We are a consumer brand selling cat toys through pet shops, supermarkets and our own web shop. A contract factory will make this one. Owners want a small toy that sets off an indoor cat's hunting instinct without being waved about by hand. The product is a jumping cat toy with a furry tail. The owner sets it on a hard floor and takes their hands away. After a short, uncertain wait it leaps. Between leaps it should rock and roll at the tap of a paw, with the tail whipping after it.

The body should be bright and glittery. The tail should be thick and soft, taper to a thin end, and show a lively curl on its hang card. Cats will bite, lick and drag the toy, so nothing small may come off. It has to work straight from the pack and sell as an impulse buy, which sets the cost.

| Target or limit | Value |
|---|---|
| Yearly volume | 100,000 |
| Factory cost, carded | at most US$1.20 |
| Jump from a hard floor, tail on | at least 0.5 m |
| Wait after the hands leave | 1 to 10 s |
| Effort to set it, two hands | at most 60 N |
| Body, widest | at most 65 mm, and too big for a 31.7 mm small-parts gauge |
| Tail length | at least 180 mm |
| Mass | at most 30 g |
| Room on the card | 120 x 120 mm, 65 mm deep |
| Pull on anything a cat can grip | 67 N for 10 s, no small part freed |
| Abuse | 50 drops from 0.91 m, then 100 jumps |

# The design

**What a half-metre jump asks**

At the 30 g limit, a 0.5 m jump takes 0.030 x 9.81 x 0.5 = 0.15 J. The energy is small. The wait, the cost and the 67 N pull are harder.

| Way to jump | At the brief's limits | Verdict |
|---|---|---|
| Motor, cell and striker | One AAA cell weighs about 12 g, and a small geared motor about as much. That leaves some 6 g for body and tail | Too heavy and too dear |
| Coil spring with latch and timer | At 60 N, a 5 mm stroke stores 0.15 J before losses | Energy is easy, but latch, timer and hard housing add cost and small parts |
| Rubber cup turned inside out | One piece is spring, latch, timer and body | Chosen |

The owner pushes the cup inside out with both thumbs and sets it rim down. The rubber creeps back, the cup snaps through, and its pole strikes the floor. Relaxed, the same cup stands on its dome and rocks.

**The cup: a spring that has to hesitate**

The lip is 55 mm across and the cup about 25 mm high. The lip overhangs the neck by 2.3 mm, so fingers can hook under it while the thumbs push.

The outer dome has a radius of 27.8 mm and the hollow 22.2 mm about the same centre. That leaves a 5.6 mm wall just above a small step 9 mm up, growing to about 6.3 mm at the shoulder, where the hollow blends into its upright wall. Below the step it is 5.2 to 5.3 mm, thickening to 6.5 mm at the pole. The band under the lip is about 5.7 mm thick.

I estimate a peak push of 47 N and 1.2 J stored over 40 mm of travel. That is eight times the 0.15 J needed, which leaves room for losses in the rubber and drag on the tail.

The wall sets the wait. Held inverted for 4 s, the cup should wait about 3 s. A thinner wall waits longer and a thicker one shorter, so the wall is held to ±0.1 mm. The mould's core is first cut with 0.2 mm of steel left on, which makes the wall thin. It is then polished down until sample cups wait as they should.

Cured natural rubber rebounds better, but a wall this thick needs minutes in the press and then flash trimming. The cost aim settles it: a clear, high-rebound styrenic TPE of 55 Shore A, injection moulded with tint and glitter in the pellets. At about 80 s a cup, 100,000 cups take 100,000 x 80 / 3,600 = 2,200 h, which one press can do even with a single cavity.

**Holding a tail in soft rubber**

Glue holds poorly on TPE and peels as the cup flexes. A barbed plug would put a hard disc at the pole, where the rubber must bend and strike the floor. A cord tied through the rubber adds nothing hard there.

The cord goes down one 2 mm hole and up another, 6 mm away. It lies in a slot 2.2 mm deep. Its pile is squeezed to 2 mm, so at rest it sits 0.2 mm clear of the floor. How far the blow squashes the rubber is not worked out. If the cord shows wear after the 100 jumps, the slot must be deeper.

Between the holes the rubber is 4 mm long and 4.3 mm thick. To tear out, the cord must shear two such sections: 67 / (2 x 4 x 4.3) = 1.9 MPa. The local pressure under the cord is higher, 67 / (2 x 4) = 8.4 MPa, so samples must show that it does not cut in. The hole mouths are rounded to 0.6 mm, because turning the cup inside out stretches the rubber there.

Above the cup floor, one strand runs on into the tail. The other is hitched round it, and its end runs 5 mm up into the root of the tail, where it is sewn in beside the core. A bead and a fused knob would stop the end with less sewing, but a cat could swallow the bead if its knob failed.

**A thick tail that weighs little**

| Tail | For | Against |
|---|---|---|
| Tapered chenille, spun in one piece | No seam, lighter | Needs a spinning machine set up for this taper |
| Flat-cut plush tube | Cheapest to cut | Hangs straight, with no curl |
| Two heat-set plush panels round wadding | Taper and curl are set in the skin | A long seam to sew |

I take the panels. The tail is 218 mm long along its curl. It grows from 6 mm at the root to 23 mm, then thins to 3.4 mm. Curled, the toy fills about 100 x 96 mm; straight, the tail alone would overrun the card.

A wire would hold the curl more firmly, but bending would break it and a bite could push it out through the fur. The core is therefore the same chenille cord that ties the tail on. Its threads are 1.2 mm across, so 67 N gives 67 / 1.13 mm² = 59 MPa, low for polyester yarn. Knots weaken it, so the knotted cord is still pulled to test.

The skin must not slide on the cord when the pole jerks it down. At the root the panels turn in onto the cord and are sewn through its core with eight stitches. I estimate 90 N for the stitches and 80 N for the knit round them. Eight more stitches of the same thread hold the cord's free end to panels and core, again 90 N by estimate.

**Pieces and how they are made**

| Piece | Material | Process | What it asks of the shape |
|---|---|---|---|
| Cup | TPE, 55 Shore A | Injection moulded, parted at the lip | No undercut outside; 1° draft under the mouth; a 0.3 mm groove inside keeps the cup on the core |
| Tail front, tail back | Polyester plush, 180 g/m² | Heat-set over mirrored forms, trimmed | Each half opens flat at the seam and lifts off |
| Filling | Polyester wadding | Bought | Wound round the cord |
| Cord, 320 mm | Polyester chenille, 3.5 mm | Bought by the metre | One length is loop, stem, nose and core |

The sprue stands on the pole's flat beside the slot, where about 3 mm of land is left, and is cut off flush.

**How it moves without a drive**

There is no motor, bearing or cable. The dome rolls on the floor and the limp cord lets the tail swing any way. Some 25° over, its pile meets the rim, and from there the soft tail bends across it.

The cup weighs about 19.4 g, with its mass centre about 13.5 mm up. Below the step it rolls about a centre 26.4 mm up. Tipped 30°, it rights itself with 0.0194 x 9.81 x 12.9 x sin 30° = 1.2 N mm. A 3 g tail lying 40 mm to one side pulls back with 1.2 N mm, so the toy may come to rest leaning.

**From cord to card**

1. Wind the wadding round the cord.
2. Overseam the panels round both, from the root on. Sew the root through the cord, then run a row of stitches through panels and cord past the wadding.
3. Needle the nose down one hole and up the other, and hitch it.
4. Needle the end up into the root beside the core, sew it there through panels and core, and trim what stands out.
5. Time the wait and pull samples from each lot, brush the pile over the seam, and card the toy with the cup relaxed.

Nothing is serviced. A damaged toy is thrown away.

**Check against the brief**

| Target | Verdict |
|---|---|
| 100,000 a year | Not shown. One press can mould them at the estimated 80 s cycle, but sewing hours are not worked out: sewing and tying must be timed, and hands found for them |
| US$1.20 | Not costed. One moulded body, no drive, TPE and bought cord serve it; hand sewing and tying work against it. The factory must price both, with mould and card, before release |
| Jump 0.5 m | To be tested; stored energy is ample by estimate |
| Wait 1 to 10 s | Missed at the thick limit by estimate: the 3 s expected may drop there to about 1 s or just under. So polishing of the core must stop at a thinner wall, and timed samples have to show how thin. As 0.1 mm changes the wait about threefold, ±0.1 mm spans nearly the whole 1 to 10 s, and may have to be narrowed too. A shallow push also shortens the wait, so the card tells the owner to push the cup right through and hold it for 4 s |
| Setting effort 60 N | To be tested; 47 N estimated |
| Body size | Met: 55 mm, under the 65 mm limit. Even edge on, the cup is 55 mm wide, too big for the 31.7 mm gauge |
| Tail 180 mm | Met: 218 mm |
| Mass 30 g | Met: cup and tail come to about 22 g by estimate; 24 g is allowed for |
| Card room | Met: about 100 x 96 x 55 mm |
| 67 N pull | To be tested at loop, root and tip, at the cord's sewn end, on the long seam between the panels and on the cup's lip |
| Biting, licking, dragging | To be tested: teeth on lip and plush, saliva on dyes and tint, and the pile dragged over a floor |
| Drops and jumps | To be tested. A drop brings 0.024 x 9.81 x 0.91 = 0.21 J, less than one snap stores |
| Rock and roll at a tap | To be tested with the tail lying over |

The main trade-offs are a cord end that takes more hand sewing on each toy than a bead would, and a sewn tail that is heavier and stiffer than a spun one. The wait hangs on 0.1 mm of wall and on each lot of compound, and stays open until a thinner wall and its tolerance are settled.

The model that follows still has the thicker wall.

design.py (build123d, millimetres) builds the pieces and their assembly, and ends with product, the parts list, where each made piece names the folder of its shop programs. Its other words: bodies: what moves as one, the first standing still; joins: how the copies of a body hold; joints: a tree, each at 0 in the pose drawn; holds_by: the pair that keeps a setting, or hand, or load; lifted: off the floor for this move; rocks: how it rocks; order: each copy with the way it comes from, and how far; show: about six seconds of the product at work; slack: loose by nature, but captive; flexes: a piece that bends as the hinge; in_place: wound, tied or threaded where it sits; yearly: how many are made in a year; spec: the ratings, loads, sizes and flows of such a product; turn: leaves its place by turning; drives: what moves each axis.

FILE: design.py
"""Jumping cat toy: a rubber popper cup with a tapered furry tail. It is unpowered.

Turned inside out and set rim down, the cup snaps back, strikes the floor with its pole and jumps.
On its dome it rocks and rolls, and the tail whips about.
"""

import functools
import math
import random

from build123d import *


# Cup; the toy stands on the flat of its pole, z = 0
LIP_D = 55
LIP_Z = 25
LIP_EDGE = 1                # thickness of the lip at its outer edge
LIP_ROOT = 3                # and where it leaves the neck
LIP_DISH = 0.4              # the lip falls so much toward the step
RIM_STEP_D = 48             # step between the lip and the inner land
RIM_STEP = 0.5
MOUTH_D = 39
MOUTH_Z = 25.4
MOUTH_EDGE_R = 0.5
GROOVE_Z = 21.5             # a ring inside the mouth, by which the mould's core keeps the cup
GROOVE_R = 1
GROOVE_DEPTH = 0.3
NECK_D = 50.4
SHOULDER_Z = 14.5
DOME_R = 27.8
DOME_Z = 27                 # centre of dome and hollow
CAP_Z = 9                   # below this the dome steps in to a smaller cap
CAP_R = 27
POLE_FLAT_D = 11            # strikes the floor
HOLLOW_R = 22.2             # sets the wall, and so the dwell: held for 4 s, the cup waits about 3 s
WALL_TOLERANCE = 0.1        # at either limit it still jumps, but at the thick one it may wait just under 1 s
HOLLOW_DRAFT = 1            # of the upright wall under the mouth
HOLLOW_BLEND_R = 10
HOLLOW_Z = 6.5              # a flat floor
POLE_HOLE_D = 2             # two holes, which squeeze the cord's pile
POLE_HOLE_PITCH = 6         # the cord is tied round the rubber between them
POLE_HOLE_R = 0.6           # rounds their mouths against tearing
RECESS_W = 4.4              # a slot from hole to hole keeps the cord off the floor
RECESS_DEPTH = 2.2
RECESS_DRAFT = 5
RECESS_R = 0.5

# Chenille cord: one length is tied into the cup as the tail's nose, and runs on to the tip as its core
CORD_D = 3.5                # over its pile
CORD_L = 320                # as cut; what the knots leave is trimmed
CORE_D = 1.2                # its twisted threads, where the pile is pressed flat inside the tail
CORE_SPANS = 20
CORD_TUFT = 0.35
CORD_TUFT_PITCH = 0.55
CORD_RING_TUFTS = 16
LOOP_R = 1.6                # of its bends round the rubber
STEM_DEPTH = 5.5            # front to back, where the two strands lie together
KNOT_Z = 9.5                # the strands are free up to here
# One strand is hitched round the other, and its end is sewn into the tail's root
HITCH = [(0.8, -0.7, 11.8), (2.7, -0.1, 12), (2.9, 2.3, 11.7), (0.7, 3.3, 11.9), (-0.8, 1, 12.7), (-0.5, -0.3, 12.9)]
HITCH_CORD_D = 2.9          # drawn tight
END_X = -1.35               # the end lies beside the core, in the plane of the seam
END_FREE = 2                # from the hitch to the root
END_SEWN = 5                # and on up into the tail

# Tail. It curls in one plane, that of its seam, which starts at the root and leans back
ROOT_AT = (0.6, 1, 14.8)
CURL_LEAN = 3               # from upright
ROOT_TURN = -13             # the root leaves the knot a little toward +x
# The pile is two panels of plush, sewn round the cord, and not fibre that is spun into it
PLUSH_T = 1
FORM_SKIRT = 1.5            # a panel's form stands so far beyond its edge, where it is trimmed
TIP_D = 3.4
# Rows across the tail, in that plane: (x and y of the middle, width over the pile, the row's angle to x)
PILE = [(0, 0, 6, 0), (1, 3.5, 9, 4), (-1, 8, 12, 12), (-3.5, 14, 16, 18), (-8, 21, 19, 27), (-11.5, 28, 22, 42),
        (-16.5, 33.5, 23, 63), (-22, 35.5, 22.5, 79), (-28.5, 36, 23, 85), (-34.5, 36.5, 23, 75),
        (-39.5, 39.5, 22.5, 57), (-42.5, 44, 21, 36), (-43, 50, 18.5, 10), (-42, 55.5, 16.5, -15),
        (-38.5, 61, 15.5, -38), (-33.5, 65.5, 13.5, -54), (-28.5, 68.5, 11.5, -66), (-22, 71.5, 12, -81),
        (-13.5, 71.5, 11.5, -89), (-2.5, 69.5, 10.5, -102), (8.5, 64, 9.5, -112), (19.5, 57, 8, -117),
        (29, 50, 6.5, -120), (36.5, 42, 5, -140), (41.5, 35, 4, -153), (45.5, 26.5, TIP_D, -160), (49.5, 17, TIP_D, -156),
        (53.5, 9, TIP_D, -150), (56.5, 3, TIP_D, -152)]
TUFT_PITCH = 1.4
LEAST_TUFTS = 4             # from seam to seam
TUFT_DEPTH = 0.55           # unevenness where the tail is thickest; it falls with the width
TUFT_FADE = 0.6
TUFT_SLOPE = 0.4            # the pile lies closer inside a bend, where the rows crowd
SEAM_TUFTS = 3              # and over so many tufts beside the seam, where the panel is trimmed and sewn
TUFT_SEED = 1
TIP_RISES = (30, 55, 80)    # of the rows that round the tip
FILLING_SIDES = 12          # points of each of its sections
FILLING_END_D = 5           # where the tail is thinner, the cord alone fills it

# Travel of the rim past the pole
SNAP_TRAVEL = 40            # as far as the thumbs push it
SNAP_DWELL = 36             # where it waits when it is let go
SNAP_FIRES = 32             # it creeps back to here, and snaps

CAP_CENTRE_Z = math.sqrt(CAP_R**2 - (POLE_FLAT_D / 2) ** 2)
POLE_HOLES = [(0, side * POLE_HOLE_PITCH / 2) for side in (-1, 1)]
CURL_PLACE = Pos(ROOT_AT) * Rot(90 - CURL_LEAN, 0, 0) * Rot(0, 0, ROOT_TURN)
CURL = Plane(CURL_PLACE)


def on_sphere(radius, z, centre_z=DOME_Z):
    """The point (r, z) at height z on a sphere about the cup's axis."""
    return math.sqrt(radius**2 - (centre_z - z) ** 2), z


def corners(sketch, *points):
    """The sketch's vertices at these points."""
    return [sketch.vertices().sort_by_distance(point)[0] for point in points]


def make_cup(stock=0):
    """Spring, latch and runner in one: a rubber dome in a thicker band with a flared lip.

    At 55 Shore A it takes some 47 N to turn inside out, and stores about 1.2 J. Inverted, the band all but balances
    the dome, so that the rubber's slow recovery decides when it snaps back: the longer it is held, the longer it waits.
    stock is steel left on the mould's core, by which dome and pole are thinner.
    """
    hollow_r, floor_z = HOLLOW_R + stock, HOLLOW_Z - stock
    draft = math.tan(math.radians(HOLLOW_DRAFT))
    floor_edge, mouth = on_sphere(hollow_r, floor_z), (MOUTH_D / 2, MOUTH_Z)
    band_r = MOUTH_D / 2 - (MOUTH_Z - SHOULDER_Z) * draft
    band_foot = (band_r, DOME_Z - math.sqrt(hollow_r**2 - band_r**2))
    step_foot = (RIM_STEP_D / 2 - RIM_STEP, LIP_Z - LIP_DISH - RIM_STEP)
    step_top = (RIM_STEP_D / 2, LIP_Z - LIP_DISH)
    lip_top, lip_foot = (LIP_D / 2, LIP_Z), (LIP_D / 2, LIP_Z - LIP_EDGE)
    neck, shoulder = (NECK_D / 2, LIP_Z - LIP_ROOT), on_sphere(DOME_R, SHOULDER_Z)
    dome_foot, cap_top = on_sphere(DOME_R, CAP_Z), on_sphere(CAP_R, CAP_Z, CAP_CENTRE_Z)
    flat_edge = (POLE_FLAT_D / 2, 0)
    with BuildPart() as cup:
        with BuildSketch(Plane.XZ) as wall:
            with BuildLine():
                Polyline(flat_edge, (0, 0), (0, floor_z), floor_edge)
                RadiusArc(floor_edge, band_foot, -hollow_r)
                Polyline(band_foot, mouth, step_foot, step_top, lip_top, lip_foot)
                RadiusArc(lip_foot, neck, -LIP_ROOT)
                Line(neck, shoulder)
                RadiusArc(shoulder, dome_foot, DOME_R)
                Line(dome_foot, cap_top)
                RadiusArc(cap_top, flat_edge, CAP_R)
            make_face()
            fillet(corners(wall, floor_edge, band_foot), HOLLOW_BLEND_R)
            fillet(corners(wall, mouth), MOUTH_EDGE_R)
            with Locations((MOUTH_D / 2 - (MOUTH_Z - GROOVE_Z) * draft + GROOVE_DEPTH - GROOVE_R, GROOVE_Z)):
                Circle(GROOVE_R, mode=Mode.SUBTRACT)
        revolve(axis=Axis.Z)
        # Recess and holes for the cord
        with BuildSketch(Plane.XY.offset(RECESS_DEPTH)):
            SlotCenterToCenter(POLE_HOLE_PITCH, RECESS_W, rotation=90)
        extrude(amount=-RECESS_DEPTH, taper=-RECESS_DRAFT, mode=Mode.SUBTRACT)
        fillet(cup.edges().filter_by_position(Axis.Z, RECESS_DEPTH - RECESS_R, RECESS_DEPTH + RECESS_R), RECESS_R)
        with Locations(*POLE_HOLES):
            Hole(POLE_HOLE_D / 2)
        fillet(cup.edges(Select.LAST).filter_by(GeomType.CIRCLE), POLE_HOLE_R)
    return cup.part


def tufted_edge(tips, ways=None):
    """A curve through the tips of a row of tufts."""
    return Edge.make_spline(tips, ways, parameters=[k / (len(tips) - 1) for k in range(len(tips))], scale=False)


def chenille(path, start, middle, end):
    """Rings of tufts along a stretch of the cord; start, middle and end are its width and depth over the pile there."""
    uneven, count = random.Random(TUFT_SEED), round(path.length / CORD_TUFT_PITCH)
    rings, across = [], Vector(1, 0, 0)
    for k in range(count + 1):
        way = path.tangent_at(k / count)
        across = (across - way * across.dot(way)).normalized()    # carried along, so that the rings don't twist
        free = min(min(k, count - k) * CORD_TUFT_PITCH / CORE_D, 1)
        width, depth = (free * m + (1 - free) * e for m, e in zip(middle, start if k < count / 2 else end))
        ways = [Vector(1, 0).rotate(Axis.Z, 360 * n / CORD_RING_TUFTS) for n in range(CORD_RING_TUFTS)]
        tips = [Vector(v.X * width, v.Y * depth) / 2 + v * free * uneven.uniform(-CORD_TUFT, CORD_TUFT) for v in ways]
        rings.append(Plane(path.position_at(k / count), across, way) * Face(Wire([tufted_edge([*tips, tips[0]])])))
    return rings


# The cord is bought by the metre. Loop, stem, nose and core are four stretches of one length.
def make_tail_loop():
    """Down the front hole, along the recess and up the rear hole, with its pile pressed flat"""
    tops = [(*hole, HOLLOW_Z) for hole in POLE_HOLES]
    turns = [(*hole, RECESS_DEPTH - POLE_HOLE_D / 2) for hole in POLE_HOLES]
    with BuildPart() as loop:
        with BuildLine() as run:
            FilletPolyline(tops[0], *turns, tops[1], radius=LOOP_R)
        with BuildSketch(Plane(tops[0])):
            Circle(POLE_HOLE_D / 2)
        sweep(path=run.wire())
    return loop.part


def make_tail_stem():
    # The two strands rise from the holes and draw together; their pile is drawn as one
    rise, apart = Edge.make_line((0, 0, HOLLOW_Z), (0, 0, KNOT_Z)), POLE_HOLE_PITCH + POLE_HOLE_D
    with BuildPart() as stem:
        loft(chenille(rise, (CORD_D, apart), (CORD_D, (apart + STEM_DEPTH) / 2), (CORD_D, STEM_DEPTH)), ruled=True)
    return stem.part


def sewn_end():
    """The cord's free end, placed as the tail is: it runs up into the root beside the core."""
    with BuildPart() as end:
        with BuildSketch(Plane.XZ.offset(END_FREE)):
            with Locations((END_X, 0)):
                Circle(CORE_D / 2)
        extrude(amount=-(END_FREE + END_SEWN))
    return end.part


def make_tail_nose():
    """One strand goes on into the tail. The other is hitched round it, and its end is sewn in at the root."""
    standing = Edge.make_spline([(0, 0, KNOT_Z), ROOT_AT], [(0, 0, 1), CURL.y_dir], scale=False)
    hitch = Edge.make_spline(HITCH)
    with BuildPart() as nose:
        loft(chenille(standing, (CORD_D, STEM_DEPTH), (CORD_D, STEM_DEPTH), (CORD_D, CORD_D)), ruled=True)
        loft(chenille(hitch, (CORE_D, CORE_D), (HITCH_CORD_D, HITCH_CORD_D), (CORE_D, CORE_D)), ruled=True)
        add(CURL_PLACE * sewn_end())
    return nose.part


def make_tail_core():
    # It carries a pull from the tip to the knot
    ways = [Vector(0, 1).rotate(Axis.Z, row[3]) for row in (PILE[0], PILE[-1])]
    line = Edge.make_spline([row[:2] for row in PILE], ways, scale=False)
    with BuildPart() as core:
        with BuildSketch(Plane.XZ):
            Circle(CORE_D / 2)
        sweep(path=Wire([line.trim(k / CORE_SPANS, (k + 1) / CORE_SPANS) for k in range(CORE_SPANS)]))
    return core.part


def on_row(row, angle, less=0):
    """The point of a row that lies at this angle over the seam, so far under the pile's surface."""
    x, y, width, turn = row
    return Vector(x, y) + Vector(width / 2 - less, 0).rotate(Axis.Y, -angle).rotate(Axis.Z, turn)


@functools.cache
def tuft_rows():
    """Rows a tuft apart, on a smooth curve through PILE."""
    rows, padded = [], [PILE[0], *PILE, PILE[-1]]
    for before, start, end, after in zip(padded, padded[1:], padded[2:], padded[3:]):
        count = round(max((on_row(end, side) - on_row(start, side)).length for side in (0, 180)) / TUFT_PITCH)
        for t in (k / count for k in range(count)):
            rows.append(tuple(b + t * (c - a) / 2 + t**2 * (2 * a - 5 * b + 4 * c - d) / 2 + t**3 * (3 * (b - c) + d - a) / 2
                              for a, b, c, d in zip(before, start, end, after)))
    return [*rows, PILE[-1]]


def arch_angles(row):
    """Where a row's tufts stand, from seam to seam."""
    tufts = max(round(math.pi * row[2] / 2 / TUFT_PITCH), LEAST_TUFTS)
    return [180 * k / tufts for k in range(tufts + 1)]


def pile_arches(less=0):
    """The tips of the tufts, row by row, so far under the pile's surface."""
    rows, uneven, arches = tuft_rows(), random.Random(TUFT_SEED), []
    widest = max(row[2] for row in PILE)
    for row, before in zip(rows, [rows[0], *rows]):
        angles, tips = arch_angles(row), []
        for k, angle in enumerate(angles):
            room = (on_row(row, angle) - on_row(before, angle)).length
            depth = min(TUFT_DEPTH * (row[2] / widest) ** TUFT_FADE, TUFT_SLOPE * room)
            depth *= min(k, len(angles) - 1 - k, SEAM_TUFTS) / SEAM_TUFTS
            tips.append(on_row(row, angle, less + uneven.uniform(-depth, depth)))
        arches.append(tips)
    x, y, width, turn = PILE[-1]
    for rise in TIP_RISES:
        middle = Vector(x, y) + Vector(0, (width / 2 - less) * math.sin(math.radians(rise))).rotate(Axis.Z, turn)
        row = (middle.X, middle.Y, (width - 2 * less) * math.cos(math.radians(rise)), turn)
        arches.append([on_row(row, angle) for angle in arch_angles(row)])
    return arches


def arch_face(tips, skirt=0):
    """The face under a row of tufts, down to the seam or to a skirt below it."""
    up = Vector(0, 0, math.pi / 2 * (tips[-1] - tips[0]).length)
    foot = [tips[-1], *(tip - Vector(0, 0, skirt) for tip in (tips[-1], tips[0]) if skirt), tips[0]]
    return Face(Wire([tufted_edge(tips, [up, -up]), *(Edge.make_line(a, b) for a, b in zip(foot, foot[1:]))]))


def pile_form():
    """The room under a panel, which runs on past the seam."""
    necks = [(x, -FORM_SKIRT, CORE_D, 0) for x in (0, END_X)]
    neck_faces = [arch_face([on_row(neck, angle) for angle in arch_angles(neck)], FORM_SKIRT) for neck in necks]
    with BuildPart() as form:
        loft([arch_face(tips, FORM_SKIRT) for tips in pile_arches(PLUSH_T)[1:]], ruled=True)
        # At the root it narrows to two necks, for the core and the cord's free end, so that the panel turns in onto
        # both and shuts the filling in
        for neck_face in neck_faces:
            extrude(neck_face, amount=FORM_SKIRT + PLUSH_T, dir=(0, 1, 0))
    return form.part


@functools.cache
def make_tail_front():
    """Half of the tail's skin, pile outward. Its knit backing doesn't fray, and the pile closes over the seam."""
    room = pile_form()
    with BuildPart() as panel:
        loft([arch_face(tips) for tips in pile_arches()], ruled=True)
        add(room, mode=Mode.SUBTRACT)
    return panel.part


def make_tail_back():
    with BuildPart() as panel:
        mirror(make_tail_front(), about=Plane.XY)
    return panel.part


def make_tail_filling():
    # Wadding round the cord, which springs back after a bite
    rings = [Face(Wire([tufted_edge([on_row(row, 360 * k / FILLING_SIDES, PLUSH_T) for k in range(FILLING_SIDES + 1)])]))
             for row in tuft_rows()[1::2] if row[2] >= FILLING_END_D]
    with BuildPart() as filling:
        loft(rings, ruled=True)
        add(make_tail_core(), mode=Mode.SUBTRACT)
        add(sewn_end(), mode=Mode.SUBTRACT)
    return filling.part


if __name__ == "__main__":
    assembly = Compound(children=[
        Location() * make_cup(),  # Cup-1
        Location() * make_tail_loop(),  # Tail loop-1
        Location() * make_tail_stem(),  # Tail stem-1
        Location() * make_tail_nose(),  # Tail nose-1
        CURL_PLACE * make_tail_core(),  # Tail core-1
        CURL_PLACE * make_tail_filling(),  # Tail filling-1
        CURL_PLACE * make_tail_front(),  # Tail front-1
        CURL_PLACE * make_tail_back(),  # Tail back-1
    ])

CORD = f"polyester chenille cord {CORD_D} mm on a {CORE_D} mm core, {CORD_L} mm long"
BLUE = "clear #1482e6 plastic"
ORANGE = "#f8701f fabric"
TEST_PULL = 67      # newtons

product = {
    "name": "Jumping cat toy with furry tail",
    "yearly": 100000,
    "pieces": {
        # A clear, high-rebound styrenic grade of 55 Shore A, with glitter in it
        "Cup": {"folder": "cup", "material": "TPE", "finish": BLUE},
        # Polyester plush on a stretch knit, 180 g/m2
        "Tail front": {"folder": "tail_front", "material": "fabric", "finish": ORANGE},
        "Tail back": {"folder": "tail_back", "material": "fabric", "finish": ORANGE},
        "Tail filling": {"bought": "polyester wadding, 30 kg/m3", "material": "nonwoven polyester fabric",
                         "finish": "white fabric", "grams": 0.8},
        "Tail loop": {"bought": CORD, "material": "polyester cord", "finish": ORANGE, "grams": 0.03},
        "Tail stem": {"bought": CORD, "material": "polyester cord", "finish": ORANGE, "grams": 0.02},
        "Tail nose": {"bought": CORD, "material": "polyester cord", "finish": ORANGE, "grams": 0.1},
        "Tail core": {"bought": CORD, "material": "polyester cord", "finish": ORANGE, "grams": 0.3},
    },
    # Nothing stands still: pole and rim are two ends of the one cup
    "bodies": {
        "pole": ["Tail loop-1"],
        "rim": ["Cup-1"],
        "root": ["Tail stem-1"],
        "tail": ["Tail nose-1", "Tail core-1", "Tail filling-1", "Tail front-1", "Tail back-1"],
    },
    # A pull on the tail goes through the stitches at root and tip into the cord, and through its loop into the rubber
    # between the holes. The cord's free end is sewn in at the root
    "joins": [["Tail loop-1", "Cup-1", "tie"], ["Tail front-1", "Tail back-1", "sew"],
              ["Tail core-1", "Tail front-1", "sew"], ["Tail core-1", "Tail back-1", "sew"],
              ["Tail nose-1", "Tail front-1", "sew"], ["Tail nose-1", "Tail back-1", "sew"]],
    # No motor, cell or cable: thumbs turn the cup inside out, and a paw bats it
    "drives": [],
    "joints": [
        {"name": "snap", "type": "slide", "on": "pole", "moves": "rim", "at": [0, 0, HOLLOW_Z], "axis": [0, 0, -1],
         "range": [0, SNAP_TRAVEL], "flexes": "Cup-1", "lifted": True, "holds_by": "hand"},
        # The tail has no wire: it swings any way on its limp stem, and let go it leans over onto the rim.
        # The whip ends just short of the rim, as the tail's bend across it isn't drawn. The sway runs on, and past
        # some 25° it still takes the stiffly drawn tail through the rim
        {"name": "sway", "type": "hinge", "on": "pole", "moves": "root", "at": [0, 0, HOLLOW_Z], "axis": CURL.z_dir,
         "range": [-60, 60], "flexes": "Tail stem-1", "holds_by": "hand"},
        {"name": "whip", "type": "ball", "on": "root", "moves": "tail", "at": [0, 0, KNOT_Z], "axis": [0, 0, 1],
         "range": {"tilt": [-20, 20], "lean": [-20, 20], "turn": [-180, 180]}, "slack": True, "holds_by": "hand"},
    ],
    # It rocks about any level axis, spins, and rolls on over shoulder and lip
    "rocks": {"axis": [1, 0, 0], "centre": [0, 0, DOME_Z], "range": [-60, 60]},
    "order": [
        # The filling is wound round the cord, and the panels are overseamed round both, edge to edge, from the root on.
        # The root is sewn shut with eight stitches of tex 27 polyester, each through both panels and the cord's core.
        # Past the filling, one row of stitches runs down the middle, through both panels and the cord
        {"put": ["Tail loop-1", "Tail stem-1", "Tail nose-1", "Tail core-1"]},
        {"put": ["Tail filling-1"], "in_place": "wound"},
        {"put": ["Tail back-1"], "from": -CURL.z_dir, "travel": 30},
        {"put": ["Tail front-1"], "from": CURL.z_dir, "travel": 30},
        # A needle takes the nose down one hole and up the other, and it is hitched round itself. Only then is its end
        # needled up into the root and sewn there, with eight more stitches through both panels and the core
        {"put": ["Cup-1"], "in_place": "threaded"},
    ],
    "show": [
        {"move": {"snap": SNAP_TRAVEL}, "seconds": 1},
        {"move": {"snap": SNAP_DWELL}, "seconds": 0.2},
        {"move": {"snap": SNAP_FIRES}, "seconds": 0.9},
        {"move": {"snap": 0, "sway": 20, "whip.lean": 15}, "seconds": 0.2},
        {"move": {"rock": 40, "sway": 10, "whip.lean": 10, "whip.turn": 40}, "seconds": 0.7},
        {"move": {"rock": -35, "sway": 20, "whip.lean": -10, "whip.turn": -40}, "seconds": 0.9},
        {"move": {"rock": 20, "sway": 0, "whip.lean": -10, "whip.tilt": -20, "whip.turn": 20}, "seconds": 0.8},
        {"move": {"rock": -10, "sway": 15, "whip.lean": 10, "whip.tilt": 0, "whip.turn": -10}, "seconds": 0.7},
        {"move": {"rock": 0, "sway": 0, "whip.lean": 0, "whip.turn": 0}, "seconds": 0.6},
    ],
    "spec": {
        "grams": 24,
        # The pull that must free no small part of a pet toy, on each thing that a cat can take hold of
        "loads": [
            {"on": "Tail core-1", "newtons": TEST_PULL, "way": [0, 0, 1], "at": list(ROOT_AT)},
            {"on": "Tail nose-1", "newtons": TEST_PULL, "way": [0, 0, 1], "at": list(HITCH[-1])},
            {"on": "Tail loop-1", "newtons": TEST_PULL, "way": [0, 0, 1], "at": [0, 0, HOLLOW_Z]},
        ],
    },
}
